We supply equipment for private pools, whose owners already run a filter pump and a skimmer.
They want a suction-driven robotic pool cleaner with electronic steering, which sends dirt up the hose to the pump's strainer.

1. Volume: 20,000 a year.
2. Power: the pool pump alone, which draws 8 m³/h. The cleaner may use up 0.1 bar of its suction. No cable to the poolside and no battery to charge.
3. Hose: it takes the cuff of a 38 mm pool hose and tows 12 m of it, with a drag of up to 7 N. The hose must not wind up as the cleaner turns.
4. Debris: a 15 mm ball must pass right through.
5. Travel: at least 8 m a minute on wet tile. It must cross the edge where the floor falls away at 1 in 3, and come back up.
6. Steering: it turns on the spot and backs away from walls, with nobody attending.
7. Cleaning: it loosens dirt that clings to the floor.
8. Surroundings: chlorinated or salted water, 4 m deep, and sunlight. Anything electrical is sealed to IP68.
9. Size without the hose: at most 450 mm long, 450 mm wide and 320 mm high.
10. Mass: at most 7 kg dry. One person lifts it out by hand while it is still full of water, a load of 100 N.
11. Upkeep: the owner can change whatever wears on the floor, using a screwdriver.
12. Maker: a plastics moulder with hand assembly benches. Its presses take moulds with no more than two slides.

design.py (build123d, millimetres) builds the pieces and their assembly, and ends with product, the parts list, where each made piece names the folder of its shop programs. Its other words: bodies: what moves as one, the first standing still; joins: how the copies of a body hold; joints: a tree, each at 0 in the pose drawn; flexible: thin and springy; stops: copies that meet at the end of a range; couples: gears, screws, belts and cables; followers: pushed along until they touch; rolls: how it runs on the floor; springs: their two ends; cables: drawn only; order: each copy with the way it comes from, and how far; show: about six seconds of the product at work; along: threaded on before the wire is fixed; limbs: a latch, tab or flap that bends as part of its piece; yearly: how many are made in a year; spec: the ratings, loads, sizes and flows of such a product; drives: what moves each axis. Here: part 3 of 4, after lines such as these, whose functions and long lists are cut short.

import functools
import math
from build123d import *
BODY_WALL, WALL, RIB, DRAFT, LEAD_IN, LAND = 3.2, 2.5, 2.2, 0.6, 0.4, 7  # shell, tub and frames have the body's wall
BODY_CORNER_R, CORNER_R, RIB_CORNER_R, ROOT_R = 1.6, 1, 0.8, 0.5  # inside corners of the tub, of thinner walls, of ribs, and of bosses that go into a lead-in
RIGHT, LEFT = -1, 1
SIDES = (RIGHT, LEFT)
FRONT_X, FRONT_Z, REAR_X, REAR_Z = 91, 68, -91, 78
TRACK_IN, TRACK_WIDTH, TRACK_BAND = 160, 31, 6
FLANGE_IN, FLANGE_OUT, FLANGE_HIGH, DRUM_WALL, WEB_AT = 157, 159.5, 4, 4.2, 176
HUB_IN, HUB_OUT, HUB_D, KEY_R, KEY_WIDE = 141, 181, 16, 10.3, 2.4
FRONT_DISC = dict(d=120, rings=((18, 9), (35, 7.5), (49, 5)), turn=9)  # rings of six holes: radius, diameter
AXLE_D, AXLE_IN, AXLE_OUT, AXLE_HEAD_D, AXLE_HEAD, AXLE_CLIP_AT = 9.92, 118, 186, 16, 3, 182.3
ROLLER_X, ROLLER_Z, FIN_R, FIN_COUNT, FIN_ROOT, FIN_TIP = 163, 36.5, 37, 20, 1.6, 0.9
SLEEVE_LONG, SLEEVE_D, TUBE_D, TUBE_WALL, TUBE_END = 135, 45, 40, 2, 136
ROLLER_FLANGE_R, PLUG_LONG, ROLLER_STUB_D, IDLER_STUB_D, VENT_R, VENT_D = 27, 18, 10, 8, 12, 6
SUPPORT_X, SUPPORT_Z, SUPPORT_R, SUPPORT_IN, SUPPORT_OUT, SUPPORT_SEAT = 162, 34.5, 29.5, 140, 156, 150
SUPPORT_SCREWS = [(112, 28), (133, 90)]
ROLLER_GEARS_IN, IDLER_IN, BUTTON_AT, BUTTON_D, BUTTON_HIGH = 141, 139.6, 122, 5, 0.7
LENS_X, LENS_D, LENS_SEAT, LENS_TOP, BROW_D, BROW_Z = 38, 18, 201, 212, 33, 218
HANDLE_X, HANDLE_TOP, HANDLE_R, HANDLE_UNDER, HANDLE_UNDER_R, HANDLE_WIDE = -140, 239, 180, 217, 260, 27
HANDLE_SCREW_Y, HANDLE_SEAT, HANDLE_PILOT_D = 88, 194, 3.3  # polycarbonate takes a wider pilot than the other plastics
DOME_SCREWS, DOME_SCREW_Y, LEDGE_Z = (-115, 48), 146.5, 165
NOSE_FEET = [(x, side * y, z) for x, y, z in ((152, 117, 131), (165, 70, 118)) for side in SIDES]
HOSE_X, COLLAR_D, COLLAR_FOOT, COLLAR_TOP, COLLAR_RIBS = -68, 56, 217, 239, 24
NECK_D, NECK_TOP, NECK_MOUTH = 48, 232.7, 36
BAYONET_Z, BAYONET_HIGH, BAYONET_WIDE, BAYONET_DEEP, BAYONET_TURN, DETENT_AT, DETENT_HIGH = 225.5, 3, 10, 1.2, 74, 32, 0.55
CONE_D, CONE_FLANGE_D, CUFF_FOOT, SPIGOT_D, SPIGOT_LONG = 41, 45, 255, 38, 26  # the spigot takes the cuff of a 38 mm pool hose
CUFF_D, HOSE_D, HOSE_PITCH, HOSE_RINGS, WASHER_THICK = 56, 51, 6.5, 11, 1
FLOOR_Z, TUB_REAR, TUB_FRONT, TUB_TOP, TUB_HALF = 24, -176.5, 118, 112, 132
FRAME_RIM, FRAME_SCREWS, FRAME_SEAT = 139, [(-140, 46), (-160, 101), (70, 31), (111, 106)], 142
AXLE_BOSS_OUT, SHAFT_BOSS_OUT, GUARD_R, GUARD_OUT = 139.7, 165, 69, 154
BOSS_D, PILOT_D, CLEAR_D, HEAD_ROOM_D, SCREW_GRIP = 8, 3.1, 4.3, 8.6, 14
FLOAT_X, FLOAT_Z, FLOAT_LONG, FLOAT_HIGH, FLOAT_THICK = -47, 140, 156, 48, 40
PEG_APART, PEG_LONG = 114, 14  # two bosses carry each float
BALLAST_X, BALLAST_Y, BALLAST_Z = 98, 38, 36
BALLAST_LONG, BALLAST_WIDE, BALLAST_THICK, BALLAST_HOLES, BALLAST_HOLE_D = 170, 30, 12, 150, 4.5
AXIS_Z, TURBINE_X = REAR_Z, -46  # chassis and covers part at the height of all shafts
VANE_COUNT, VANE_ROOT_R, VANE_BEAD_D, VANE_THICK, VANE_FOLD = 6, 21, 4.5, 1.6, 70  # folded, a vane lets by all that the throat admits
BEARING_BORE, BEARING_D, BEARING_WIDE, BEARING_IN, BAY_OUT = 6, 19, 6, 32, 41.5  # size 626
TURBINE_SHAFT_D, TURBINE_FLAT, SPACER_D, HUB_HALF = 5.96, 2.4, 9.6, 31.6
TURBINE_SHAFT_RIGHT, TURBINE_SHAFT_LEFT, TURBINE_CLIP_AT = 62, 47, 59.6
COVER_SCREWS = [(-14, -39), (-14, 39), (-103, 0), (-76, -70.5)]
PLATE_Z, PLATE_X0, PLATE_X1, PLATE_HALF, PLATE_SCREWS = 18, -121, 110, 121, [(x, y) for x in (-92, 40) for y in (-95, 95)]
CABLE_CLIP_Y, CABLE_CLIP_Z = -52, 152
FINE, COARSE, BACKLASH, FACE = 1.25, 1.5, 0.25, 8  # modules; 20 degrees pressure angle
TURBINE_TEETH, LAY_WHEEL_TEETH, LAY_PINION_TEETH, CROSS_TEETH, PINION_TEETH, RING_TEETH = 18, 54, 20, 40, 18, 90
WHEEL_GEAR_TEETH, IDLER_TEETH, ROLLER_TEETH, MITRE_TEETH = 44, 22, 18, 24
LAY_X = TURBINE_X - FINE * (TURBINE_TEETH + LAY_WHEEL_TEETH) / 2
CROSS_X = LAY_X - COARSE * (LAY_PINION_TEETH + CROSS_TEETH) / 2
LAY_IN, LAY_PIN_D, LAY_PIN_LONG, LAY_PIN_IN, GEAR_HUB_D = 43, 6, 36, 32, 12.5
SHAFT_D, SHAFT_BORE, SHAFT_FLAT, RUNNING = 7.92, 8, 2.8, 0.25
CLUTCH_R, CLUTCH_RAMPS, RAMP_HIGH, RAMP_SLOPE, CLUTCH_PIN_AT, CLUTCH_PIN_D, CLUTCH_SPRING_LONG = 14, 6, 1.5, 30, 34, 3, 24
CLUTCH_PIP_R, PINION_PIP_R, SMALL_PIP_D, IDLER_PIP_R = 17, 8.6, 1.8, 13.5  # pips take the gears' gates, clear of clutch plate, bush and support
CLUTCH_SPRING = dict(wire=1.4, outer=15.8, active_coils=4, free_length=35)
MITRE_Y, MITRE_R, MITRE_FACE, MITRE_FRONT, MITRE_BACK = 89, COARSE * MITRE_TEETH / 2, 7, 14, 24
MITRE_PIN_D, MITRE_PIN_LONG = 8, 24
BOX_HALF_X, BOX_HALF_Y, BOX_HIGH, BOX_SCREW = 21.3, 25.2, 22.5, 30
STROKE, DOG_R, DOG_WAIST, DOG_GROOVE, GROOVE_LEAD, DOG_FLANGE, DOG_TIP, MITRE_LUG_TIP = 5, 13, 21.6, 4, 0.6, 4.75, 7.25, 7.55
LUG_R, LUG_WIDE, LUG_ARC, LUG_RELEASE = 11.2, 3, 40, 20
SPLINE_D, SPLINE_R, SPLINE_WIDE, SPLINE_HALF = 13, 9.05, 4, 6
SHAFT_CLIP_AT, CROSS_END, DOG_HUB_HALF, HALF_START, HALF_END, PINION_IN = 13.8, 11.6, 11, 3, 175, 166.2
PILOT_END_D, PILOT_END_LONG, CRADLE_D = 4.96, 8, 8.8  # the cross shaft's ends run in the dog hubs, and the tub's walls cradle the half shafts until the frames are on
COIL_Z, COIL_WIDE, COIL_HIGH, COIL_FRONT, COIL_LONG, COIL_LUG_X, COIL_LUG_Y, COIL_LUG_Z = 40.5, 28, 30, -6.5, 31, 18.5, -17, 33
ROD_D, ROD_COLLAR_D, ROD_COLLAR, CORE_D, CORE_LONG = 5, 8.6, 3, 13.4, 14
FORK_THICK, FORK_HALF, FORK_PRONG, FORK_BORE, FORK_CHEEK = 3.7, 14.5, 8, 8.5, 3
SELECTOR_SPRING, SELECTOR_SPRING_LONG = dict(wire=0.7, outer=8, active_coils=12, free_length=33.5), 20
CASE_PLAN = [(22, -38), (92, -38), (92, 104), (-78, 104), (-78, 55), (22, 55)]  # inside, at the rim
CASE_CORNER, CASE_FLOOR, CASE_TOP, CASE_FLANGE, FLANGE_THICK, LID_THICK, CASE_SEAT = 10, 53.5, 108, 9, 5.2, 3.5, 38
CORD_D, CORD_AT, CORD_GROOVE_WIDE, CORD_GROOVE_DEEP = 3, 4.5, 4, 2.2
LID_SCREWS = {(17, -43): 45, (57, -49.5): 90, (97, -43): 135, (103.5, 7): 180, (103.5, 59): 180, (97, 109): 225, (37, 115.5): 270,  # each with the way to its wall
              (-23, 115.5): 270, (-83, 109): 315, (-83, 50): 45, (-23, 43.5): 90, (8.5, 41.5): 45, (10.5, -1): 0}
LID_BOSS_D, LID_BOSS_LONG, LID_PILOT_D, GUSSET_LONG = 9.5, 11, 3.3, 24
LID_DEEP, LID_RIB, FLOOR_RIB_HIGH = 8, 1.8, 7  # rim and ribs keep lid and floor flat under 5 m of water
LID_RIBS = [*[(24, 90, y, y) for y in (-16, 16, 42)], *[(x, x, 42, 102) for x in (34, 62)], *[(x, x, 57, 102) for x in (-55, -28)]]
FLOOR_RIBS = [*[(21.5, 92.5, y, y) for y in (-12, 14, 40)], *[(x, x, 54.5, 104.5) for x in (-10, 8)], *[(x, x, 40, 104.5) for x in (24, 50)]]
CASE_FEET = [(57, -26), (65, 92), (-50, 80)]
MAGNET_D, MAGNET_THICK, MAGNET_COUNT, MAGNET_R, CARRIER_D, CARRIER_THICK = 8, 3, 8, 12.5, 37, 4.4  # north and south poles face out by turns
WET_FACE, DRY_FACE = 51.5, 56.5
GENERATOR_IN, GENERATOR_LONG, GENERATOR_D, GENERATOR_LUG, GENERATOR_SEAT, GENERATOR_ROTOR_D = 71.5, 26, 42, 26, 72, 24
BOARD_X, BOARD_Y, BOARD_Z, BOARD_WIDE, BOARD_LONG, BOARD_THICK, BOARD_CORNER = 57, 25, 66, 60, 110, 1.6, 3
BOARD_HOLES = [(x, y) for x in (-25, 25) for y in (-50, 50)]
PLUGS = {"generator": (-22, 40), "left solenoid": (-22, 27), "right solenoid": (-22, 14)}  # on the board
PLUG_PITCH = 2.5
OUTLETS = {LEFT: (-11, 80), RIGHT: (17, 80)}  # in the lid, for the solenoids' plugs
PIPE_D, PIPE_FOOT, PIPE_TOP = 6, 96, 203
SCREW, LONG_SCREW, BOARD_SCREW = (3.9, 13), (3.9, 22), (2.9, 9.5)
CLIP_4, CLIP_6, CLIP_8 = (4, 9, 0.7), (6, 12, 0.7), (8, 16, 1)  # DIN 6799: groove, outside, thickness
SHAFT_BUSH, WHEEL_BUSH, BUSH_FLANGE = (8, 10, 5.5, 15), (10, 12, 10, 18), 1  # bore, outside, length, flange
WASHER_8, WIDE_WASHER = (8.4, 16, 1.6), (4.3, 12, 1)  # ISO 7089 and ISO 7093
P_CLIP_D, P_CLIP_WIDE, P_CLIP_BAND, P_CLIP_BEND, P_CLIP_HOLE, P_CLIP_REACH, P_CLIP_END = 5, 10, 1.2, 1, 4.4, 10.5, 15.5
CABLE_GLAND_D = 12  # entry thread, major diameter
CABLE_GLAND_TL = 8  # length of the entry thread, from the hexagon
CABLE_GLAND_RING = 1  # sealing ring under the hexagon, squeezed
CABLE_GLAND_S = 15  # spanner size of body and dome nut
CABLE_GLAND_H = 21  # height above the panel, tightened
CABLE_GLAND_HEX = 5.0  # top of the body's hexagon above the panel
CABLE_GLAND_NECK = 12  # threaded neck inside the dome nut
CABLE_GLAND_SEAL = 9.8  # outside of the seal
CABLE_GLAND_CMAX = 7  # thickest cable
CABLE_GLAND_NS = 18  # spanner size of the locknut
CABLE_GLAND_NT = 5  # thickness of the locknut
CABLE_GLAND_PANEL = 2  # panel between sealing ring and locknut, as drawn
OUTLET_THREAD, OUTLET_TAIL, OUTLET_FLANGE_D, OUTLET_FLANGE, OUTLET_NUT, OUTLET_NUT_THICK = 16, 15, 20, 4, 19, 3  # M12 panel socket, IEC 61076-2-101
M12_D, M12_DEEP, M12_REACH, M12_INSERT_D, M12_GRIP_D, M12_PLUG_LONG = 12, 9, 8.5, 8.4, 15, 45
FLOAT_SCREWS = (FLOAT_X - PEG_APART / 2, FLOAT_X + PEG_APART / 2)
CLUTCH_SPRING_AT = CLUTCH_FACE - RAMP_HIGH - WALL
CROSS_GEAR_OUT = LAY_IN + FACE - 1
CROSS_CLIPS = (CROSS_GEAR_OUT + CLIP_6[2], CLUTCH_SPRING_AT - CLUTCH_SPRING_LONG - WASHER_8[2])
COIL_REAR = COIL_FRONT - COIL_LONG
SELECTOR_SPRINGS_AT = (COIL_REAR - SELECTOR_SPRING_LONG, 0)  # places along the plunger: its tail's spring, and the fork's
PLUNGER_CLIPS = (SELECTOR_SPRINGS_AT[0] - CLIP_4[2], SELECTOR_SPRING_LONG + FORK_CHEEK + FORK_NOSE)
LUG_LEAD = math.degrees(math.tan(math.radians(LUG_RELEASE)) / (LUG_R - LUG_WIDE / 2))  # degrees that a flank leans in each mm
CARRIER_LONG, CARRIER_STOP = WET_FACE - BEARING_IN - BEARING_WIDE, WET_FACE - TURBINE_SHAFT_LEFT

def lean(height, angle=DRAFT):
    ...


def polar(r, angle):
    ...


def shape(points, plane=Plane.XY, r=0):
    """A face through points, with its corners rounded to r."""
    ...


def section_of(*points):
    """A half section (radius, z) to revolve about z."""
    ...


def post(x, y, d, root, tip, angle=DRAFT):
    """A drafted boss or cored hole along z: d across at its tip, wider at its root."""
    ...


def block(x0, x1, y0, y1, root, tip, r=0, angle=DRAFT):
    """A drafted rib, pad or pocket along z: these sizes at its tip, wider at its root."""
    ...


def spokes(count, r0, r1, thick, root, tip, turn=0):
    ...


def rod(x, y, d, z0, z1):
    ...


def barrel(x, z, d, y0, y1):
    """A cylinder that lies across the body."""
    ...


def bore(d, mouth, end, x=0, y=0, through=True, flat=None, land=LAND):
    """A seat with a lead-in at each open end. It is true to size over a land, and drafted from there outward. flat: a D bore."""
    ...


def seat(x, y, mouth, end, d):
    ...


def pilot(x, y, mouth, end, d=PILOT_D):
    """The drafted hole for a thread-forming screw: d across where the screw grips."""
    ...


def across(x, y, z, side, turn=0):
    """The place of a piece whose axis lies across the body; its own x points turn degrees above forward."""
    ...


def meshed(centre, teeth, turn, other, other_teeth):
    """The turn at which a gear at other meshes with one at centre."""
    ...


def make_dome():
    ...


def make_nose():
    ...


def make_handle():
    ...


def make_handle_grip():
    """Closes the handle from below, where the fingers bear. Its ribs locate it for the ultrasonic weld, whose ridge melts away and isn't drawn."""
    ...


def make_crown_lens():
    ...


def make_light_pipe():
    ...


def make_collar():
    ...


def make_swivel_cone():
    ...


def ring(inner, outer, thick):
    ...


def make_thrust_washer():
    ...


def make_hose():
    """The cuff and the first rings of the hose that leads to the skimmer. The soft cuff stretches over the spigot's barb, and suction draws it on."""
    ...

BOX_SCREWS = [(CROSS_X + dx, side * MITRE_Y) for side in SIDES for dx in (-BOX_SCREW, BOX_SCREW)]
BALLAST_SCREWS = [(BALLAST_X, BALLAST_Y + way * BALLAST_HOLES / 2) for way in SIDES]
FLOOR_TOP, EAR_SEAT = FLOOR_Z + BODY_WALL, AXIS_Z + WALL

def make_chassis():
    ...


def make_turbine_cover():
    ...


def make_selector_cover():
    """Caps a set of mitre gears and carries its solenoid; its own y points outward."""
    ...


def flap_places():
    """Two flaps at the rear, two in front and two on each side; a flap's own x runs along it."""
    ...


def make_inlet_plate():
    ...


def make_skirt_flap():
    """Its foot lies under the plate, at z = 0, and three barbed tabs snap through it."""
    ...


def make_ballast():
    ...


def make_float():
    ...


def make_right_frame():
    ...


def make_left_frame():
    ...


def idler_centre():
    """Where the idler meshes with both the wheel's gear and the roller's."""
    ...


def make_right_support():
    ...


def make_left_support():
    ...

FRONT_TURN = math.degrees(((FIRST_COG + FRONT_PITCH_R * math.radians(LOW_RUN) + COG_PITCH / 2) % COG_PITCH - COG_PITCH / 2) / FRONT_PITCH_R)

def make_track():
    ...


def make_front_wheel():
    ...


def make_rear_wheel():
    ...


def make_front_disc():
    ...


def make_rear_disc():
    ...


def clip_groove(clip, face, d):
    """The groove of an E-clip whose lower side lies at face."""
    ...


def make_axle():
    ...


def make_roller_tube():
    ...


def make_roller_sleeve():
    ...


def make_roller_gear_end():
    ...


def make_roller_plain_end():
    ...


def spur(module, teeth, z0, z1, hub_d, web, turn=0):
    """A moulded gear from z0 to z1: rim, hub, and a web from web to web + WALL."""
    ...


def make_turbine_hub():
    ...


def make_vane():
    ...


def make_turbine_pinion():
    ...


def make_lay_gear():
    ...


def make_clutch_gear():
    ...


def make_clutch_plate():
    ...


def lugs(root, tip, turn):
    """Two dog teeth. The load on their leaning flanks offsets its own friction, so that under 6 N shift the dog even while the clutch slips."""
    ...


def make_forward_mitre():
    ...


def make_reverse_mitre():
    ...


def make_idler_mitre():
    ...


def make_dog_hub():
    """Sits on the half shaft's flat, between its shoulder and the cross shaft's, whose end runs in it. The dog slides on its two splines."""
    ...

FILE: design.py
def make_dog():
    """The lugs toward -z lie against those of the forward mitre gear. The groove's edges lead the fork in."""
    groove = DOG_GROOVE / 2
    with BuildPart() as dog:
        revolve(section_of((0, 0), (DOG_WAIST / 2, 0), (DOG_WAIST / 2, groove), (DOG_R - GROOVE_LEAD, groove), (DOG_R, groove + GROOVE_LEAD), (DOG_R, DOG_FLANGE), (0, DOG_FLANGE)), Axis.Z)
        add(lugs(DOG_FLANGE, DOG_TIP, 0))
        add(spokes(2, 0, SPLINE_R + RUNNING, SPLINE_WIDE + RUNNING + 0.15, DOG_FLANGE, 0, 90), mode=Mode.SUBTRACT)
        mirror(about=Plane.XY)
        add(bore(SPLINE_D + RUNNING + 0.05, -DOG_FLANGE, DOG_FLANGE), mode=Mode.SUBTRACT)
    return dog.part


def make_fork():
    """Hangs from the solenoid's rod, which is its z axis, into the dog's groove. Its sleeve slides on the rod's collar and end, and holds the spring."""
    gap, middle, tip, mouth = DOG_WAIST / 2 + RUNNING, -STROKE / 2, COIL_Z + FORK_PRONG, COIL_FRONT + 1
    cheek = SELECTOR_SPRING_LONG + FORK_CHEEK
    with BuildPart() as fork:
        with BuildSketch(Plane.XY.offset(middle)):
            half = [(0, 5.5), (COIL_Z - 16, FORK_HALF), (tip, FORK_HALF), (tip, gap + 1), (tip - 2, gap), (COIL_Z, gap)]
            Polygon(*[(x, -y) for x, y in half], *half[::-1], align=None)
            with Locations((COIL_Z, 0)):
                Circle(gap, mode=Mode.SUBTRACT)
        extrude(amount=FORK_THICK / 2, both=True, taper=DRAFT)
        with BuildSketch(Plane.XZ):  # the prongs end in a wedge
            for way in SIDES:
                Polygon((tip - 5, middle + way * FORK_THICK / 2), (tip, middle + way * 0.6), (tip, middle + way * FORK_THICK / 2), align=None)
        extrude(amount=FORK_HALF + 1, both=True, mode=Mode.SUBTRACT)
        add([post(0, 0, FORK_BORE + 2 * RIB + lean(cheek - middle) * 2 - lean(middle - mouth) * 2, middle, mouth), post(0, 0, FORK_BORE + 2 * RIB, middle, cheek)])
        add(post(0, 0, ROD_D + RUNNING + 2 * RIB, cheek, PLUNGER_CLIPS[1]))
        fillet(fork.edges().filter_by_position(Axis.Z, cheek - 0.1, cheek + 0.1).sort_by(SortBy.RADIUS)[0], CORNER_R)
        add([bore(FORK_BORE, mouth, SELECTOR_SPRING_LONG, through=False, land=1), bore(ROD_D + RUNNING, SELECTOR_SPRING_LONG, PLUNGER_CLIPS[1])], mode=Mode.SUBTRACT)
    return fork.part


def make_drive_pinion():
    top = WEB_AT - 0.5
    with BuildPart() as pinion:
        add(spur(FINE, PINION_TEETH, top - FACE, top, GEAR_HUB_D - 0.5, top - FACE))
        add([post(0, 0, GEAR_HUB_D, top - FACE, PINION_IN), post(PINION_PIP_R, 0, SMALL_PIP_D, top - FACE, PINION_IN)])
        add(bore(SHAFT_BORE, PINION_IN, top, flat=SHAFT_FLAT + 0.04), mode=Mode.SUBTRACT)
    return pinion.part


def make_wheel_gear():
    z0, z1 = ROLLER_GEARS_IN + 0.1, ROLLER_GEARS_IN + FACE
    with BuildPart() as gear:
        add(spur(COARSE, WHEEL_GEAR_TEETH, z0, z1, 2 * KEY_R + 3.6, z0 + 2.7))
        add(bore(HUB_D + 0.35, z1, z0), mode=Mode.SUBTRACT)
        add(spokes(3, 0, KEY_R + 0.15, KEY_WIDE - 0.45, z1, z0), mode=Mode.SUBTRACT)
    return gear.part


def make_roller_idler():
    """Its hub lies between the support's shoulder and the flange of the roller's end, which keeps it on its stub."""
    top, hub, ends = IDLER_IN + FACE, IDLER_STUB_D + 2 * RIB, (ROLLER_GEARS_IN + FACE + 0.5, TUBE_END + WALL + 0.4)
    with BuildPart() as gear:
        add(spur(COARSE, IDLER_TEETH, IDLER_IN, top, hub, IDLER_IN + 2.7))
        add([post(0, 0, hub, top, ends[0]), post(0, 0, hub, IDLER_IN, ends[1]), post(IDLER_PIP_R, 0, SMALL_PIP_D, top, ends[0])])
        add(bore(IDLER_STUB_D + RUNNING, *ends), mode=Mode.SUBTRACT)
    return gear.part


# each shaft: diameter, ends, the faces of its clips toward -z, the lengths that have a flat, and the diameter and length of its pilot ends
TURBINE_SHAFT = dict(d=TURBINE_SHAFT_D, ends=(-TURBINE_SHAFT_LEFT, TURBINE_SHAFT_RIGHT), clip=CLIP_4, clips=[TURBINE_CLIP_AT], flat=TURBINE_FLAT, flats=[(-TURBINE_SHAFT_LEFT, TURBINE_SHAFT_RIGHT)])
CROSS_SHAFT = dict(d=SHAFT_D, ends=(CROSS_END - MITRE_Y - PILOT_END_LONG, MITRE_Y - CROSS_END + PILOT_END_LONG), clip=CLIP_6, flat=SHAFT_FLAT,
                   clips=[SHAFT_CLIP_AT - MITRE_Y - CLIP_6[2], CROSS_CLIPS[1] - CLIP_6[2], CROSS_GEAR_OUT, MITRE_Y - SHAFT_CLIP_AT],
                   flats=[(CROSS_END - MITRE_Y, MITRE_BACK - MITRE_Y + 0.2), (MITRE_Y - MITRE_BACK - 0.2, MITRE_Y - CROSS_END)], pilots=(PILOT_END_D, PILOT_END_LONG))
HALF_SHAFT = dict(d=SHAFT_D, ends=(MITRE_Y - HALF_START, HALF_END), clip=CLIP_6, clips=[MITRE_Y + SHAFT_CLIP_AT - CLIP_6[2]], flat=SHAFT_FLAT,
                  flats=[(MITRE_Y - HALF_START, MITRE_Y + DOG_HUB_HALF), (PINION_IN - 0.2, HALF_END)])
SHAFT_CHAMFER, SHAFT_FILLET, SHAFT_TAP, SHAFT_TAP_DEEP, SHAFT_DRILL_DEEP = 0.5, 0.4, 3, 7.5, 10


def shaft(d, ends, clip, clips, flat, flats, pilots=(0, 0)):
    pilot_d, pilot_long = pilots
    with BuildPart() as bar:
        add(rod(0, 0, d, ends[0] + pilot_long, ends[1] - pilot_long))
        chamfer(bar.edges().filter_by(GeomType.CIRCLE), SHAFT_CHAMFER)
        if pilot_long:
            add(rod(0, 0, pilot_d, *ends))
            first, *roots, last = bar.edges().filter_by(GeomType.CIRCLE).group_by(SortBy.RADIUS)[0].sort_by(Axis.Z)
            fillet(roots, SHAFT_FILLET)
            chamfer([first, last], SHAFT_CHAMFER)
        add([clip_groove(clip, face, d) for face in clips], mode=Mode.SUBTRACT)
        with BuildSketch(Plane.XZ):
            for z0, z1 in flats:
                with Locations((flat, z0)):
                    Rectangle(d, z1 - z0, align=Align.MIN)
        extrude(amount=d, both=True, mode=Mode.SUBTRACT)
    return bar.part


def make_turbine_shaft():
    end = TURBINE_SHAFT["ends"][0]
    with BuildPart() as bar:
        add(shaft(**TURBINE_SHAFT))
        add([rod(0, 0, SHAFT_TAP, end, end + SHAFT_TAP_DEEP), rod(0, 0, SHAFT_TAP - 0.5, end, end + SHAFT_DRILL_DEEP)], mode=Mode.SUBTRACT)
    return bar.part


def make_cross_shaft():
    with BuildPart() as bar:
        add(shaft(**CROSS_SHAFT))
        with Locations(Plane.YZ * Pos(0, CLUTCH_PIN_AT)):
            Cylinder(CLUTCH_PIN_D / 2 - 0.01, 2 * SHAFT_D, mode=Mode.SUBTRACT)
    return bar.part


def make_half_shaft():
    return shaft(**HALF_SHAFT)


def make_clutch_spring():
    return ring(CLUTCH_SPRING["outer"] - 2 * CLUTCH_SPRING["wire"], CLUTCH_SPRING["outer"], CLUTCH_SPRING_LONG)


def make_selector_spring():
    return ring(SELECTOR_SPRING["outer"] - 2 * SELECTOR_SPRING["wire"], SELECTOR_SPRING["outer"], SELECTOR_SPRING_LONG)


# ================================================================ generator, sealed case and board

def make_magnet_rotor():
    """One is screwed to the turbine's shaft and one to the generator's. The magnets' face is z = 0, and the hub lies toward +z."""
    with BuildPart() as rotor:
        add([post(0, 0, CARRIER_D, 0, CARRIER_THICK), post(0, 0, SPACER_D, CARRIER_THICK, CARRIER_LONG)])
        with PolarLocations(MAGNET_R, MAGNET_COUNT):
            add(seat(0, 0, 0, MAGNET_THICK, MAGNET_D + 0.15), mode=Mode.SUBTRACT)
        add(bore(BEARING_BORE, CARRIER_LONG, CARRIER_STOP, through=False, flat=TURBINE_FLAT + 0.04, land=1.5), mode=Mode.SUBTRACT)
        add([rod(0, 0, SHAFT_TAP + 0.4, 0, CARRIER_STOP), post(0, 0, 6.4, 0, CARRIER_STOP - WALL)], mode=Mode.SUBTRACT)
    return rotor.part


def case_plan(grow, z):
    """The case's L-shaped plan at height z, grow outside its inner face."""
    corners = []
    for before, (x, y), after in zip(CASE_PLAN[-1:] + CASE_PLAN, CASE_PLAN, CASE_PLAN[1:] + CASE_PLAN[:1]):
        a, b = (Vector(x, y) - Vector(before)).normalized(), (Vector(after) - Vector(x, y)).normalized()
        corners.append((Vector(x + grow * (a.Y + b.Y), y - grow * (a.X + b.X), z), CASE_CORNER + grow if a.cross(b).Z > 0 else CASE_CORNER + 8 - grow))
    face = Face(Wire.make_polygon([corner for corner, _ in corners]))
    for corner, r in corners:
        face = face.fillet_2d(r, [face.vertices().sort_by_distance(corner)[0]])
    return face


def case_room(grow, floor):
    with BuildPart() as room:
        extrude(case_plan(grow, CASE_TOP), CASE_TOP - floor, dir=(0, 0, -1), taper=DRAFT)
        fillet(room.faces().sort_by(Axis.Z)[0].edges(), 1.5 + grow)
    return room.part


def case_ribs(places, root, tip):
    return [block(x0 - LID_RIB / 2, x1 + LID_RIB / 2, y0 - LID_RIB / 2, y1 + LID_RIB / 2, root, tip) for x0, x1, y0, y1 in places]


GENERATOR_SCREWS = [(TURBINE_X + way * GENERATOR_LUG, GENERATOR_IN + GENERATOR_LONG / 2) for way in SIDES]
BOARD_SCREWS = [(BOARD_X + x, BOARD_Y + y) for x, y in BOARD_HOLES]


def make_case():
    floor, reach, boss_end = CASE_FLOOR + WALL, CASE_FLANGE + 1.5, CASE_TOP - LID_BOSS_LONG
    with BuildPart() as gusset:  # ties a lid screw's boss to the wall
        add(block(LID_PILOT_D, reach, -RIB / 2, RIB / 2, CASE_TOP - 1, CASE_TOP - GUSSET_LONG))
        extrude(shape([(0, boss_end), (reach, CASE_TOP - GUSSET_LONG), (0, CASE_TOP - GUSSET_LONG)], Plane.XZ), RIB, both=True, mode=Mode.SUBTRACT)
    with BuildPart() as case:
        add(case_room(WALL, CASE_FLOOR))
        loft([case_plan(CASE_FLANGE - lean(FLANGE_THICK), CASE_TOP - FLANGE_THICK), case_plan(CASE_FLANGE, CASE_TOP)], ruled=True)
        add([post(x, y, LID_BOSS_D, CASE_TOP, boss_end) for x, y in LID_SCREWS] + [post(x, y, BOSS_D, CASE_FLOOR + 1, CASE_SEAT) for x, y in CASE_FEET])
        add([Location((x, y, 0), (0, 0, turn)) * gusset.part for (x, y), turn in LID_SCREWS.items()])
        add(case_room(0, floor), mode=Mode.SUBTRACT)
        add(case_ribs(FLOOR_RIBS, floor - 0.5, floor + FLOOR_RIB_HIGH))
        add([post(x, y, BOSS_D - 0.5, floor - 1, GENERATOR_SEAT) for x, y in GENERATOR_SCREWS] + [post(x, y, 6.5, floor - 1, BOARD_Z) for x, y in BOARD_SCREWS])
        with BuildPart(mode=Mode.SUBTRACT) as groove:  # for the gasket
            with BuildSketch(Plane.XY.offset(CASE_TOP)):
                add(case_plan(CORD_AT + CORD_GROOVE_WIDE / 2, 0))
                add(case_plan(CORD_AT - CORD_GROOVE_WIDE / 2, 0), mode=Mode.SUBTRACT)
            extrude(amount=-CORD_GROOVE_DEEP)
            fillet(groove.faces().sort_by(Axis.Z)[0].edges(), 0.5)
        add([*[pilot(x, y, CASE_TOP, boss_end, LID_PILOT_D) for x, y in LID_SCREWS], *[pilot(x, y, CASE_SEAT, CASE_FLOOR - 0.5) for x, y in CASE_FEET],
             *[pilot(x, y, GENERATOR_SEAT, floor) for x, y in GENERATOR_SCREWS], *[pilot(x, y, BOARD_Z, floor, 2.3) for x, y in BOARD_SCREWS]], mode=Mode.SUBTRACT)
    return case.part


def make_case_lid():
    top = CASE_TOP + LID_THICK
    with BuildPart() as lid:
        with BuildSketch(Plane.XY.offset(CASE_TOP)):
            add(case_plan(CASE_FLANGE, 0))
            for (x, y), turn in LID_SCREWS.items():
                with Locations(Location((x, y, 0), (0, 0, turn))):
                    Circle(LID_BOSS_D / 2 + 1)
                    Polygon((-2, -5), (7, -11), (7, 11), (-2, 5), align=None)
        extrude(amount=LID_THICK, taper=0)
        with BuildPart():  # the rim that locates and stiffens it
            loft([case_plan(-0.3, CASE_TOP), case_plan(-0.6, CASE_TOP - LID_DEEP)], ruled=True)
            loft([case_plan(-2.4, CASE_TOP), case_plan(-2.3, CASE_TOP - LID_DEEP)], ruled=True, mode=Mode.SUBTRACT)
        add(case_ribs(LID_RIBS, CASE_TOP, CASE_TOP - LID_DEEP))
        add([*[rod(x, y, CLEAR_D, CASE_TOP, top) for x, y in LID_SCREWS], *[rod(x, y, OUTLET_THREAD + 0.2, CASE_TOP, top) for x, y in OUTLETS.values()]], mode=Mode.SUBTRACT)
        add([rod(LENS_X, 0, CABLE_GLAND_D + 0.2, CASE_TOP, top), rod(LENS_X, 0, CABLE_GLAND_NS + 5, CASE_TOP, top - CABLE_GLAND_PANEL)], mode=Mode.SUBTRACT)  # the light pipe's gland
    return lid.part


def make_case_gasket():
    path = case_plan(CORD_AT, 0).outer_wire()
    with BuildPart() as gasket:
        with BuildSketch(Plane(path @ 0, z_dir=path % 0)):
            Circle(CORD_D / 2)
        sweep(path=path)
    return gasket.part


def make_board():
    with BuildPart() as board:
        with BuildSketch():
            RectangleRounded(BOARD_WIDE, BOARD_LONG, BOARD_CORNER)
            with Locations(*BOARD_HOLES):
                Circle(1.6, mode=Mode.SUBTRACT)
        extrude(amount=BOARD_THICK)
    return board.part


# ================================================================ bought parts

def make_tapping_screw(d, long):
    head, high = 0.95 * d, 0.83 * d
    with BuildPart() as screw:
        revolve(section_of((0, -long), (0.1 * d, -long), (d / 2, 0.8 * d - long), (d / 2, 0), (head, 0), (head, 0.58 * high), (0.66 * head, high), (0, high)), Axis.Z)
        add([Rot(0, 0, turn) * block(-0.3 * d, 0.3 * d, -0.1 * d, 0.1 * d, high, 0.45 * high) for turn in (0, 90)], mode=Mode.SUBTRACT)
    return screw.part


def make_rotor_screw():
    with BuildPart() as screw:
        revolve(section_of((0, -8), (1.15, -8), (1.5, -7.65), (1.5, 0), (2.85, 0), (2.85, 0.25), (2.6, 0.65), (1.2, 1.65), (0, 1.65)), Axis.Z)
        with BuildSketch(Plane.XY.offset(1.65)):
            RegularPolygon(1, 6, major_radius=False)
        extrude(amount=-1, mode=Mode.SUBTRACT)
    return screw.part


def make_clip(groove, outer, thick):
    with BuildPart() as clip:
        with BuildSketch():
            Circle(outer / 2)
            Circle(groove / 2, mode=Mode.SUBTRACT)
            Rectangle(outer, 0.85 * groove, align=(Align.MIN, Align.CENTER), mode=Mode.SUBTRACT)
        extrude(amount=thick)
    return clip.part


def make_dowel(d, long):
    with BuildPart() as pin:
        add(rod(0, 0, d, 0, long))
        chamfer(pin.edges().filter_by(GeomType.CIRCLE), d / 10)
    return pin.part


def make_bush(inner, outer, long, flange):
    """The flange's underside is z = 0, and the body lies toward -z."""
    with BuildPart() as bush:
        revolve(section_of((inner / 2, BUSH_FLANGE - long), (outer / 2 - 0.45, BUSH_FLANGE - long), (outer / 2, BUSH_FLANGE + 0.8 - long), (outer / 2, 0), (flange / 2, 0), (flange / 2, BUSH_FLANGE),
                           (inner / 2 + 0.3, BUSH_FLANGE), (inner / 2, BUSH_FLANGE - 0.3)), Axis.Z)
    return bush.part


def make_bearing_inner():
    return ring(BEARING_BORE, 10.2, BEARING_WIDE)


def make_bearing_outer():
    return ring(10.3, BEARING_D, BEARING_WIDE)


def make_magnet():
    with BuildPart() as magnet:
        add(rod(0, 0, MAGNET_D, 0, MAGNET_THICK))
        chamfer(magnet.edges().filter_by(GeomType.CIRCLE), 0.2)
    return magnet.part


def cable_gland_helper(s, z, h):
    with BuildPart() as hexagon:
        with Locations((0, 0, z)):
            Cylinder(0.578 * s, h, align=(Align.CENTER, Align.CENTER, Align.MIN))
        chamfer(hexagon.faces().sort_by(Axis.Z)[-1].edges(), 0.05 * s)
        with BuildSketch(Plane.XY.offset(z)):
            RegularPolygon(s / 2, 6, major_radius=False)
        extrude(amount=h, mode=Mode.INTERSECT)
    return hexagon.part

def make_cable_gland_body():
    r, top, end = CABLE_GLAND_D / 2, 0.66 * CABLE_GLAND_H, CABLE_GLAND_RING - CABLE_GLAND_TL
    with BuildPart() as body:
        add(cable_gland_helper(CABLE_GLAND_S, CABLE_GLAND_RING, CABLE_GLAND_HEX - CABLE_GLAND_RING))
        with BuildSketch(Plane.XZ):  # entry thread below, neck for the dome nut above
            Polygon((0, end), (r - 0.7, end), (r, end + 0.7), (r, CABLE_GLAND_RING + 0.5), (CABLE_GLAND_NECK / 2, top), (0, top), align=None)
        revolve(axis=Axis.Z)
        with BuildSketch(Plane.XZ):  # cable bore, and the pocket of the seal
            Polygon((0, -CABLE_GLAND_TL - 1), (CABLE_GLAND_CMAX / 2 + 0.4, -CABLE_GLAND_TL - 1), (CABLE_GLAND_CMAX / 2 + 0.4, CABLE_GLAND_HEX), (CABLE_GLAND_SEAL / 2, CABLE_GLAND_HEX), (CABLE_GLAND_SEAL / 2, top + 1), (0, top + 1), align=None)
        revolve(axis=Axis.Z, mode=Mode.SUBTRACT)
    return body.part


def make_cable_gland_seal():
    grip = PIPE_D / 2 - 0.4  # the dome nut squeezes it on the light pipe
    with BuildPart() as seal:
        with BuildSketch(Plane.XZ):
            Polygon((grip, CABLE_GLAND_HEX), (CABLE_GLAND_SEAL / 2 - 0.05, CABLE_GLAND_HEX), (CABLE_GLAND_SEAL / 2 - 0.05, 0.7 * CABLE_GLAND_H), (CABLE_GLAND_CMAX / 2 + 0.6, 0.93 * CABLE_GLAND_H), (grip, 0.93 * CABLE_GLAND_H), align=None)
        revolve(axis=Axis.Z)
        with BuildSketch():  # the sealing ring under the hexagon
            Circle(CABLE_GLAND_S / 2)
            Circle(CABLE_GLAND_D / 2 + 0.1, mode=Mode.SUBTRACT)
        extrude(amount=CABLE_GLAND_RING)
    return seal.part


def make_cable_gland_dome_nut():
    low, mouth = CABLE_GLAND_HEX + 1, CABLE_GLAND_CMAX / 2 + 0.7
    with BuildPart() as nut:
        add(cable_gland_helper(CABLE_GLAND_S, low, 0.64 * CABLE_GLAND_H - low))
        with BuildSketch(Plane.XZ):  # the rounded dome
            with BuildLine():
                Polyline((0, low), (0.48 * CABLE_GLAND_S, low), (0.48 * CABLE_GLAND_S, 0.7 * CABLE_GLAND_H))
                RadiusArc((0.48 * CABLE_GLAND_S, 0.7 * CABLE_GLAND_H), (mouth + 0.5, CABLE_GLAND_H), -0.42 * CABLE_GLAND_S)
                Polyline((mouth + 0.5, CABLE_GLAND_H), (0, CABLE_GLAND_H), (0, low))
            make_face()
        revolve(axis=Axis.Z)
        with BuildSketch(Plane.XZ):  # thread, then the cone that squeezes the seal
            Polygon((0, low - 1), (CABLE_GLAND_NECK / 2 + 0.05, low - 1), (CABLE_GLAND_NECK / 2 + 0.05, 0.67 * CABLE_GLAND_H), (CABLE_GLAND_SEAL / 2, 0.7 * CABLE_GLAND_H + 0.1), (mouth, 0.93 * CABLE_GLAND_H), (mouth, CABLE_GLAND_H + 1), (0, CABLE_GLAND_H + 1), align=None)
        revolve(axis=Axis.Z, mode=Mode.SUBTRACT)
    return nut.part


def make_cable_gland_locknut():
    with BuildPart() as nut:
        add(cable_gland_helper(CABLE_GLAND_NS, CABLE_GLAND_PANEL, CABLE_GLAND_NT), rotation=(180, 0, 0))
        Cylinder(CABLE_GLAND_D / 2 + 0.05, 4 * CABLE_GLAND_H, mode=Mode.SUBTRACT)
    return nut.part


def make_outlet():
    """A sealed panel socket; its flange's ring lies on z = 0."""
    floor = OUTLET_FLANGE - M12_DEEP
    with BuildPart() as outlet:
        add([rod(0, 0, OUTLET_THREAD, -OUTLET_TAIL, 0), rod(0, 0, OUTLET_FLANGE_D, 0, OUTLET_FLANGE)])
        chamfer(outlet.faces().sort_by(Axis.Z)[-1].edges(), LEAD_IN)
        add(rod(0, 0, M12_D, floor, OUTLET_FLANGE) - rod(0, 0, M12_INSERT_D, floor, OUTLET_FLANGE - 0.5), mode=Mode.SUBTRACT)
        add(block(M12_INSERT_D / 2 - 0.4, M12_D / 2 - 1, -0.45, 0.45, floor, OUTLET_FLANGE, angle=0), mode=Mode.SUBTRACT)  # the coding's keyway
    return outlet.part


def make_outlet_nut():
    with BuildPart() as nut:
        with BuildSketch(Plane.XY.offset(-LID_THICK)):
            RegularPolygon(OUTLET_NUT / 2, 6, major_radius=False)
            Circle(OUTLET_THREAD / 2 + 0.04, mode=Mode.SUBTRACT)
        extrude(amount=-OUTLET_NUT_THICK)
    return nut.part


def make_solenoid_plug():
    """Moulded on the solenoid's lead; its threaded ring's end is z = 0."""
    r, grip, hollow = M12_D / 2, M12_GRIP_D / 2, M12_INSERT_D / 2 + 0.15
    with BuildPart() as plug:
        revolve(section_of((hollow, 0), (r - LEAD_IN, 0), (r, LEAD_IN), (r, M12_REACH), (grip, M12_REACH), (grip, 18), (grip - 1, 18), (grip - 1, 32), (P_CLIP_D / 2 + 1.5, M12_PLUG_LONG),
                           (0, M12_PLUG_LONG), (0, M12_DEEP), (hollow, M12_DEEP)), Axis.Z)
        add(block(hollow - 0.4, hollow + 0.2, -0.3, 0.3, LEAD_IN, M12_DEEP, angle=0))  # the coding's key
    return plug.part


def make_cable_clip():
    """The cable runs along y above x = 0, and the screw is at +x."""
    half = P_CLIP_BAND / 2
    r, bend, upper = P_CLIP_D / 2 + half, P_CLIP_BEND + half, 3 * half + 0.2
    fall = math.degrees(math.asin((r + half - upper - bend) / (r + bend)))
    knee = polar(r + bend, fall)[0]
    with BuildPart() as band:
        with BuildLine(Plane.XZ) as path:
            Line((P_CLIP_END, half), (0, half))
            CenterArc((0, r + half), r, -90, -270 - fall)
            CenterArc((knee, upper + bend), bend, 180 - fall, 90 + fall)
            Line((knee, upper), (P_CLIP_END, upper))
        with BuildSketch(Plane(origin=(P_CLIP_END, 0, half), x_dir=(0, 1, 0), z_dir=(-1, 0, 0))):
            Rectangle(P_CLIP_WIDE, P_CLIP_BAND)
        sweep(path=path.line)
        add(rod(P_CLIP_REACH, 0, P_CLIP_HOLE, -1, 5), mode=Mode.SUBTRACT)
        fillet(band.edges().filter_by(Axis.Z).group_by(Axis.X)[-1], 0.4 * P_CLIP_WIDE)
    return band.part


def make_solenoid():
    """In the selector cover's coordinates. A magnet holds its core at the end of the stroke, until a reversed pulse lets it go."""
    core = (COIL_FRONT + COIL_REAR - CORE_LONG - STROKE) / 2
    with BuildPart() as coil:
        with BuildSketch(Plane.XZ.offset(-COIL_FRONT)):
            with Locations((0, COIL_Z)):
                RectangleRounded(COIL_WIDE, COIL_HIGH, 4)
        extrude(amount=COIL_LONG)
        with BuildSketch(Plane.XY.offset(COIL_LUG_Z)):
            with Locations((0, COIL_LUG_Y)):
                SlotCenterToCenter(2 * COIL_LUG_X, 9)
                with GridLocations(2 * COIL_LUG_X, 1, 2, 1):
                    Circle(CLEAR_D / 2, mode=Mode.SUBTRACT)
        extrude(amount=WALL)
        add(post(0, COIL_REAR + 7, 7, COIL_Z + COIL_HIGH / 2 - 1, COIL_Z + COIL_HIGH / 2 + 5, 8))  # the lead's potted outlet
        add([barrel(0, COIL_Z, ROD_D + RUNNING, COIL_REAR, COIL_FRONT), barrel(0, COIL_Z, CORE_D + 0.8, core, core + CORE_LONG + STROKE)], mode=Mode.SUBTRACT)
    return coil.part


def make_plunger():
    """The rod is its z axis. The iron core is welded into a stainless can, and clears its bore by 0.4."""
    core = (COIL_FRONT + COIL_REAR - CORE_LONG - STROKE) / 2
    with BuildPart() as plunger:
        add(rod(0, 0, ROD_D, PLUNGER_CLIPS[0] - 2, PLUNGER_CLIPS[1] + CLIP_4[2] + 2))
        chamfer(plunger.edges().filter_by(GeomType.CIRCLE), LEAD_IN)
        add([rod(0, 0, CORE_D, core, core + CORE_LONG), rod(0, 0, ROD_COLLAR_D, -ROD_COLLAR, 0)])
        add([clip_groove(CLIP_4, face, ROD_D) for face in PLUNGER_CLIPS], mode=Mode.SUBTRACT)
    return plunger.part


def make_generator():
    with BuildPart() as stator:
        add(barrel(0, AXIS_Z, GENERATOR_D, GENERATOR_IN, GENERATOR_IN + GENERATOR_LONG))
        fillet(stator.edges().filter_by(GeomType.CIRCLE), 1.5)
        with BuildSketch(Plane.XY.offset(GENERATOR_SEAT)):
            with Locations((0, GENERATOR_IN + GENERATOR_LONG / 2)):
                SlotCenterToCenter(2 * GENERATOR_LUG, 9)
                with GridLocations(2 * GENERATOR_LUG, 1, 2, 1):
                    Circle(CLEAR_D / 2, mode=Mode.SUBTRACT)
        extrude(amount=WALL)
        add([barrel(0, AXIS_Z, TURBINE_SHAFT_D + 0.1, GENERATOR_IN, GENERATOR_IN + 4), barrel(0, AXIS_Z, GENERATOR_ROTOR_D + 0.1, GENERATOR_IN + 3.95, GENERATOR_IN + GENERATOR_LONG - 3.95)], mode=Mode.SUBTRACT)
    return stator.part


def make_generator_rotor():
    end = DRY_FACE + CARRIER_STOP
    with BuildPart() as rotor:
        add([rod(0, 0, TURBINE_SHAFT_D, end, GENERATOR_IN + 4), rod(0, 0, GENERATOR_ROTOR_D, GENERATOR_IN + 4, GENERATOR_IN + GENERATOR_LONG - 4)])
        add([block(TURBINE_FLAT, 4, -4, 4, end, GENERATOR_IN - 1, angle=0), rod(0, 0, SHAFT_TAP, end, end + SHAFT_TAP_DEEP)], mode=Mode.SUBTRACT)
    return rotor.part


# ================================================================ where each copy stands; copy 1 of a pair is the right one

def upright(x, y, z):
    return Location((x, y, z))


def from_below(x, y, z):
    return Location((x, y, z), (180, 0, 0))


AXLES = [(FRONT_X, FRONT_Z), (REAR_X, REAR_Z)]
IDLER_X, IDLER_Z = idler_centre()
CROSS_TURN = LUG_ARC + LUG_LEAD * (DOG_TIP + STROKE / 2 - MITRE_LUG_TIP) - 90 + 0.2  # the forward mitre gears' lugs lie against the dogs'
LAY_TURN = meshed((CROSS_X, AXIS_Z), CROSS_TEETH, CROSS_TURN + 180 / CROSS_TEETH, (LAY_X, AXIS_Z), LAY_PINION_TEETH)
TURBINE_TURN = meshed((LAY_X, AXIS_Z), LAY_WHEEL_TEETH, LAY_TURN + 180 / LAY_WHEEL_TEETH, (TURBINE_X, AXIS_Z), TURBINE_TEETH)
MITRE_TURN = CROSS_TURN % (360 / MITRE_TEETH)
WHEEL_GEAR_TURN = FRONT_TURN + FRONT_DISC["turn"] + 90
IDLER_TURN = meshed(AXLES[0], WHEEL_GEAR_TEETH, WHEEL_GEAR_TURN, (IDLER_X, IDLER_Z), IDLER_TEETH)
ROLLER_TURN = meshed((IDLER_X, IDLER_Z), IDLER_TEETH, IDLER_TURN, (ROLLER_X, ROLLER_Z), ROLLER_TEETH)

SIDE_PLACE = across(0, 0, 0, RIGHT)
TURBINE = across(TURBINE_X, 0, AXIS_Z, RIGHT, TURBINE_TURN)
HUB = across(TURBINE_X, 0, AXIS_Z, LEFT, TURBINE_TURN)
VANES = [HUB * Rot(0, 0, 360 * k / VANE_COUNT) * Pos(VANE_ROOT_R, 0) for k in range(VANE_COUNT)]
VANE_CENTRE = Pos(make_vane().center(CenterOf.MASS))
FOLDS = [min(range(VANE_FOLD + 1), key=lambda fold: (place * Rot(0, 0, -fold) * VANE_CENTRE).position.Z) for place in VANES]  # at rest, each vane hangs as low as it can
CROSS = across(CROSS_X, 0, AXIS_Z, RIGHT, CROSS_TURN)
CARRIERS = [across(TURBINE_X, WET_FACE, AXIS_Z, RIGHT, TURBINE_TURN), across(TURBINE_X, DRY_FACE, AXIS_Z, LEFT, TURBINE_TURN)]
BOXES = [Location((CROSS_X, side * MITRE_Y, AXIS_Z), (0, 0, 90 - 90 * side)) for side in SIDES]
RODS = [box * Plane((0, 0, COIL_Z), x_dir=(0, 0, -1), z_dir=(0, 1, 0)).location for box in BOXES]
FLAPS = flap_places()
LID_TOP = CASE_TOP + LID_THICK
PLUG_Z = LID_TOP + OUTLET_FLANGE - M12_REACH

if __name__ == "__main__":
    screw, long_screw, board_screw = (make_tapping_screw(*size) for size in (SCREW, LONG_SCREW, BOARD_SCREW))
    shaft_bush, wheel_bush, shaft_clip, axle_clip = make_bush(*SHAFT_BUSH), make_bush(*WHEEL_BUSH), make_clip(*CLIP_6), make_clip(*CLIP_8)
    front_wheel, rear_wheel, front_disc, rear_disc, track, axle = make_front_wheel(), make_rear_wheel(), make_front_disc(), make_rear_disc(), make_track(), make_axle()
    forward_mitre, reverse_mitre, idler_mitre, mitre_pin = make_forward_mitre(), make_reverse_mitre(), make_idler_mitre(), make_dowel(MITRE_PIN_D, MITRE_PIN_LONG)
    half_shaft, dog, fork, drive_pinion, selector_cover, selector_spring = make_half_shaft(), make_dog(), make_fork(), make_drive_pinion(), make_selector_cover(), make_selector_spring()
    solenoid, plunger, plunger_clip, dog_hub, vane, wide_washer = make_solenoid(), make_plunger(), make_clip(*CLIP_4), make_dog_hub(), make_vane(), ring(*WIDE_WASHER)
    magnet_rotor, magnet, rotor_screw = make_magnet_rotor(), make_magnet(), make_rotor_screw()
    outlet, outlet_nut, solenoid_plug = make_outlet(), make_outlet_nut(), make_solenoid_plug()
    bearing_inner, bearing_outer, sleeve, flap, foam = make_bearing_inner(), make_bearing_outer(), make_roller_sleeve(), make_skirt_flap(), make_float()
    assembly = Compound(children=[
        Location() * make_chassis(),  # Chassis-1
        SIDE_PLACE * make_right_frame(),  # Right frame-1
        SIDE_PLACE * make_left_frame(),  # Left frame-1
        *[across(x, side * (FRAME_SEAT + WALL), z, side) * screw for side in SIDES for x, z in FRAME_SCREWS],  # Frame screw
        *[across(FLOAT_X, side * TUB_HALF, FLOAT_Z, -side) * foam for side in SIDES],  # Float
        *[across(x, side * (TUB_HALF - PEG_LONG), FLOAT_Z, -side) * wide_washer for side in SIDES for x in FLOAT_SCREWS],  # Float washer
        *[across(x, side * (TUB_HALF - PEG_LONG - WIDE_WASHER[2]), FLOAT_Z, -side) * screw for side in SIDES for x in FLOAT_SCREWS],  # Float screw
        upright(BALLAST_X, BALLAST_Y, BALLAST_Z) * make_ballast(),  # Ballast-1
        *[upright(x, y, BALLAST_Z + BALLAST_THICK) * long_screw for x, y in BALLAST_SCREWS],  # Ballast screw
        Location() * make_inlet_plate(),  # Inlet plate-1
        *[from_below(x, y, FLOOR_Z - WALL) * screw for x, y in PLATE_SCREWS],  # Plate screw
        *[place * flap for place in FLAPS],  # Skirt flap
        # turbine
        HUB * make_turbine_hub(),  # Turbine hub-1
        *[place * Rot(0, 0, -fold) * vane for place, fold in zip(VANES, FOLDS)],  # Vane
        TURBINE * make_turbine_shaft(),  # Turbine shaft-1
        *[across(TURBINE_X, side * BEARING_IN, AXIS_Z, side) * bearing_inner for side in SIDES],  # Bearing inner ring
        *[across(TURBINE_X, side * BEARING_IN, AXIS_Z, side) * bearing_outer for side in SIDES],  # Bearing outer ring
        TURBINE * make_turbine_pinion(),  # Turbine pinion-1
        TURBINE * Pos(0, 0, TURBINE_CLIP_AT) * make_clip(*CLIP_4),  # Turbine clip-1
        Location() * make_turbine_cover(),  # Turbine cover-1
        *[upright(x, y, EAR_SEAT + WALL) * screw for x, y in COVER_SCREWS],  # Cover screw
        Location((LAY_X, CABLE_CLIP_Y - P_CLIP_REACH, CABLE_CLIP_Z), (0, 0, 90)) * make_cable_clip(),  # Cable clip-1
        upright(LAY_X, CABLE_CLIP_Y, CABLE_CLIP_Z + 2 * P_CLIP_BAND + 0.2) * screw,  # Clip screw-1
        # reduction and slip clutch
        across(LAY_X, 0, AXIS_Z, RIGHT, LAY_TURN) * make_lay_gear(),  # Lay gear-1
        across(LAY_X, -LAY_PIN_IN, AXIS_Z, RIGHT) * make_dowel(LAY_PIN_D, LAY_PIN_LONG),  # Lay pin-1
        CROSS * make_cross_shaft(),  # Cross shaft-1
        CROSS * make_clutch_gear(),  # Clutch gear-1
        CROSS * make_clutch_plate(),  # Clutch plate-1
        CROSS * Location((-6, 0, CLUTCH_PIN_AT), (0, 90, 0)) * make_dowel(CLUTCH_PIN_D, 12),  # Clutch pin-1
        CROSS * Pos(0, 0, CLUTCH_SPRING_AT - CLUTCH_SPRING_LONG) * make_clutch_spring(),  # Clutch spring-1
        CROSS * Pos(0, 0, CROSS_CLIPS[1]) * ring(*WASHER_8),  # Clutch washer-1
        *[CROSS * Pos(0, 0, face) * shaft_clip for face in CROSS_SHAFT["clips"]],  # Cross shaft clip
        # steering
        *[across(CROSS_X, side * MITRE_Y, AXIS_Z, -side, CROSS_TURN) * forward_mitre for side in SIDES],  # Forward mitre gear
        *[across(CROSS_X, side * MITRE_Y, AXIS_Z, side, -MITRE_TURN) * reverse_mitre for side in SIDES],  # Reverse mitre gear
        *[Location((CROSS_X, side * MITRE_Y, AXIS_Z), (0, 0, side * (MITRE_TURN + 180 / MITRE_TEETH))) * Rot(180, 0, 0) * idler_mitre for side in SIDES],  # Idler mitre gear
        *[upright(CROSS_X, side * MITRE_Y, AXIS_Z - MITRE_FRONT - 0.5 - MITRE_PIN_LONG) * mitre_pin for side in SIDES],  # Mitre pin
        *[across(CROSS_X, side * (MITRE_Y + way * (BOX_HALF_Y - 0.1)), AXIS_Z, -side * way) * shaft_bush for side in SIDES for way in SIDES],  # Gearbox bush
        *[across(CROSS_X, 0, AXIS_Z, side) * half_shaft for side in SIDES],  # Half shaft
        *[across(CROSS_X, side * HALF_SHAFT["clips"][0], AXIS_Z, side, -MITRE_TURN) * shaft_clip for side in SIDES],  # Half shaft clip
        *[across(CROSS_X, side * MITRE_Y, AXIS_Z, side) * dog_hub for side in SIDES],  # Dog hub
        *[across(CROSS_X, side * (MITRE_Y - STROKE / 2), AXIS_Z, side) * dog for side in SIDES],  # Dog
        *[across(CROSS_X, side * SHAFT_BOSS_OUT, AXIS_Z, side) * shaft_bush for side in SIDES],  # Frame bush
        *[across(CROSS_X, 0, AXIS_Z, side) * drive_pinion for side in SIDES],  # Drive pinion
        *[box * selector_cover for box in BOXES],  # Selector cover
        *[upright(x, y, EAR_SEAT + WALL) * screw for x, y in BOX_SCREWS],  # Selector screw
        *[box * solenoid for box in BOXES],  # Solenoid
        *[place * plunger for place in RODS],  # Plunger
        *[box * Pos(way * COIL_LUG_X, COIL_LUG_Y, COIL_LUG_Z + WALL) * screw for box in BOXES for way in SIDES],  # Solenoid screw
        *[place * fork for place in RODS],  # Fork
        *[place * Pos(0, 0, face) * plunger_clip for face in PLUNGER_CLIPS for place in RODS],  # Plunger clip
        *[place * Pos(0, 0, start) * selector_spring for start in SELECTOR_SPRINGS_AT for place in RODS],  # Selector spring
        # generator and controller
        *[carrier * magnet_rotor for carrier in CARRIERS],  # Magnet rotor
        *[carrier * from_below(0, 0, CARRIER_STOP - WALL) * rotor_screw for carrier in CARRIERS],  # Rotor screw
        *[carrier * Pos(polar(MAGNET_R, 360 * k / MAGNET_COUNT)) * magnet for carrier in CARRIERS for k in range(MAGNET_COUNT)],  # Magnet
        upright(TURBINE_X, 0, 0) * make_generator(),  # Generator-1
        HUB * make_generator_rotor(),  # Generator rotor-1
        *[upright(x, y, GENERATOR_SEAT + WALL) * screw for x, y in GENERATOR_SCREWS],  # Generator screw
        Location() * make_case(),  # Case-1
        *[from_below(x, y, CASE_SEAT - WALL) * screw for x, y in CASE_FEET],  # Case screw
        upright(BOARD_X, BOARD_Y, BOARD_Z) * make_board(),  # Board-1
        *[upright(x, y, BOARD_Z + BOARD_THICK) * board_screw for x, y in BOARD_SCREWS],  # Board screw
        upright(0, 0, CASE_TOP - CORD_GROOVE_DEEP + CORD_D / 2) * make_case_gasket(),  # Case gasket-1
        Location() * make_case_lid(),  # Case lid-1
        *[upright(x, y, LID_TOP) * screw for x, y in LID_SCREWS],  # Lid screw
        *[upright(*OUTLETS[side], LID_TOP) * outlet for side in SIDES],  # Outlet
        *[upright(*OUTLETS[side], LID_TOP) * outlet_nut for side in SIDES],  # Outlet nut
        *[upright(*OUTLETS[side], PLUG_Z) * solenoid_plug for side in SIDES],  # Solenoid plug
        upright(LENS_X, 0, LID_TOP) * make_cable_gland_body(),  # Gland-1
        upright(LENS_X, 0, LID_TOP) * make_cable_gland_seal(),  # Gland seal-1
        upright(LENS_X, 0, LID_TOP) * make_cable_gland_dome_nut(),  # Gland cap-1
        upright(LENS_X, 0, LID_TOP) * make_cable_gland_locknut(),  # Gland nut-1
        upright(LENS_X, 0, PIPE_FOOT) * make_light_pipe(),  # Light pipe-1
        # wheels and tracks
        *[across(x, side * AXLE_IN, z, side) * axle for x, z in AXLES for side in SIDES],  # Axle
        *[across(x, side * AXLE_CLIP_AT, z, side) * axle_clip for x, z in AXLES for side in SIDES],  # Axle clip
        *[across(FRONT_X, 0, FRONT_Z, side, FRONT_TURN) * front_wheel for side in SIDES],  # Front wheel
        *[across(REAR_X, 0, REAR_Z, side) * rear_wheel for side in SIDES],  # Rear wheel
        *[across(x, side * y, z, side * way) * wheel_bush for x, z in AXLES for side in SIDES for y, way in ((HUB_IN, -1), (HUB_OUT, 1))],  # Wheel bush
        *[across(FRONT_X, 0, FRONT_Z, side, FRONT_TURN) * front_disc for side in SIDES],  # Front disc
        *[across(REAR_X, 0, REAR_Z, side) * rear_disc for side in SIDES],  # Rear disc
        *[across(0, side * (TRACK_IN + TRACK_WIDTH / 2), 0, RIGHT) * track for side in SIDES],  # Track
        # roller
        across(FRONT_X, 0, FRONT_Z, RIGHT, WHEEL_GEAR_TURN) * make_wheel_gear(),  # Wheel gear-1
        across(IDLER_X, 0, IDLER_Z, RIGHT, IDLER_TURN) * make_roller_idler(),  # Roller idler-1
        across(ROLLER_X, 0, ROLLER_Z, RIGHT, ROLLER_TURN) * make_roller_gear_end(),  # Roller gear end-1
        across(ROLLER_X, 0, ROLLER_Z, LEFT, ROLLER_TURN) * make_roller_plain_end(),  # Roller plain end-1
        across(ROLLER_X, -TUBE_END, ROLLER_Z, LEFT, ROLLER_TURN) * make_roller_tube(),  # Roller tube-1
        *[across(ROLLER_X, side * (TUBE_END - SLEEVE_LONG), ROLLER_Z, side, 180 / FIN_COUNT) * sleeve for side in SIDES],  # Roller sleeve
        SIDE_PLACE * make_right_support(),  # Right support-1
        SIDE_PLACE * make_left_support(),  # Left support-1
        *[across(x, side * (SUPPORT_SEAT + WALL), z, side) * screw for side in SIDES for x, z in SUPPORT_SCREWS],  # Support screw
        # shell and swivel
        Location() * make_nose(),  # Nose-1
        *[from_below(x, y, z - WALL) * screw for x, y, z in NOSE_FEET],  # Nose screw
        Location() * make_dome(),  # Dome-1
        *[from_below(x, side * DOME_SCREW_Y, LEDGE_Z - WALL) * screw for x in DOME_SCREWS for side in SIDES],  # Dome screw
        Location() * make_handle(),  # Handle-1
        Location() * make_handle_grip(),  # Handle grip-1
        *[from_below(HANDLE_X, side * HANDLE_SCREW_Y, HANDLE_SEAT - WALL) * screw for side in SIDES],  # Handle screw
        upright(LENS_X, 0, LENS_SEAT) * make_crown_lens(),  # Crown lens-1
        upright(HOSE_X, 0, NECK_TOP) * make_thrust_washer(),  # Thrust washer-1
        upright(HOSE_X, 0, NECK_TOP + WASHER_THICK) * make_swivel_cone(),  # Swivel cone-1
        Location((HOSE_X, 0, COLLAR_FOOT), (0, 0, 90 - BAYONET_TURN)) * make_collar(),  # Collar-1
        upright(HOSE_X, 0, CUFF_FOOT) * make_hose(),  # Hose-1
    ])


# ================================================================ the product

def copies(piece, *numbers):
    return [f"{piece}-{n}" for n in numbers]


def made(folder, material, finish, **more):
    return {"folder": folder, "material": material, "finish": finish, **more}


def stainless(name, **more):
    return {"bought": name, "material": "stainless steel 316", "finish": "stainless steel", **more}


def hinge(name, at, on="frame", axis=(0, 1, 0), **more):
    return {"name": name, "type": "hinge", "on": on, "moves": name, "at": list(at), "axis": list(axis), **more}


def put(names, way=None, travel=40, **more):
    return {"put": [names] if isinstance(names, str) else names, **({"from": list(way), "travel": travel} if way else {}), **more}


def each(names, way, travel=25):
    return [put(name, way, travel) for name in names]


def outward(side):
    return (0, side, 0)


def clip_way(turn):
    """An E-clip goes on with its gap first."""
    x, z = polar(-1, turn)
    return (x, 0, z)


UP, DOWN = (0, 0, 1), (0, 0, -1)
HANDS = [(1, RIGHT, "right"), (2, LEFT, "left")]
BLACK, WHITE, PALE, BLUE = "#1e1e24 plastic", "#eceae2 plastic", "#7fb2d2 plastic", "#2b84ee plastic"
ACETAL = "acetal (POM)"
SOLENOID = "potted magnet-latching push solenoid 12 V, 36 W in pulses, 16 N, stroke 5, holds 35 N without current, IP68"
GENERATOR = "permanent-magnet generator 4.5 V 2 W at 600 rpm, 7.5 V without load, single phase, 42 x 26, neodymium rotor, 6 mm shaft with flat"
OUTLET = "circular connector M12 A, 3 pins, panel, front mount, 4 A, nylon, IP68, with leads and XH plug"
BEARING = "ball bearing 626, acetal rings and glass balls"
GLAND = "nylon gland M12 x 1.5, IP68, tightened on 6 mm"
GLAND_CAP_THREAD = {"d": CABLE_GLAND_NECK, "pitch": 1.5, "from": [0, 0, CABLE_GLAND_HEX], "to": [0, 0, 14]}
SCREWS = ["Frame screw", "Float screw", "Plate screw", "Cover screw", "Clip screw", "Selector screw", "Solenoid screw", "Generator screw", "Case screw", "Lid screw", "Support screw", "Nose screw", "Dome screw", "Handle screw"]
WET_MAGNETS, DRY_MAGNETS = (copies("Magnet", *range(first, first + MAGNET_COUNT)) for first in (1, MAGNET_COUNT + 1))
LAY_RATIO, CROSS_RATIO, RING_RATIO = -TURBINE_TEETH / LAY_WHEEL_TEETH, -LAY_PINION_TEETH / CROSS_TEETH, PINION_TEETH / RING_TEETH


def plug(name, along=PLUG_PITCH / 2):
    x, y = PLUGS[name]
    return [BOARD_X + x, BOARD_Y + y + along, BOARD_Z + BOARD_THICK + 3]
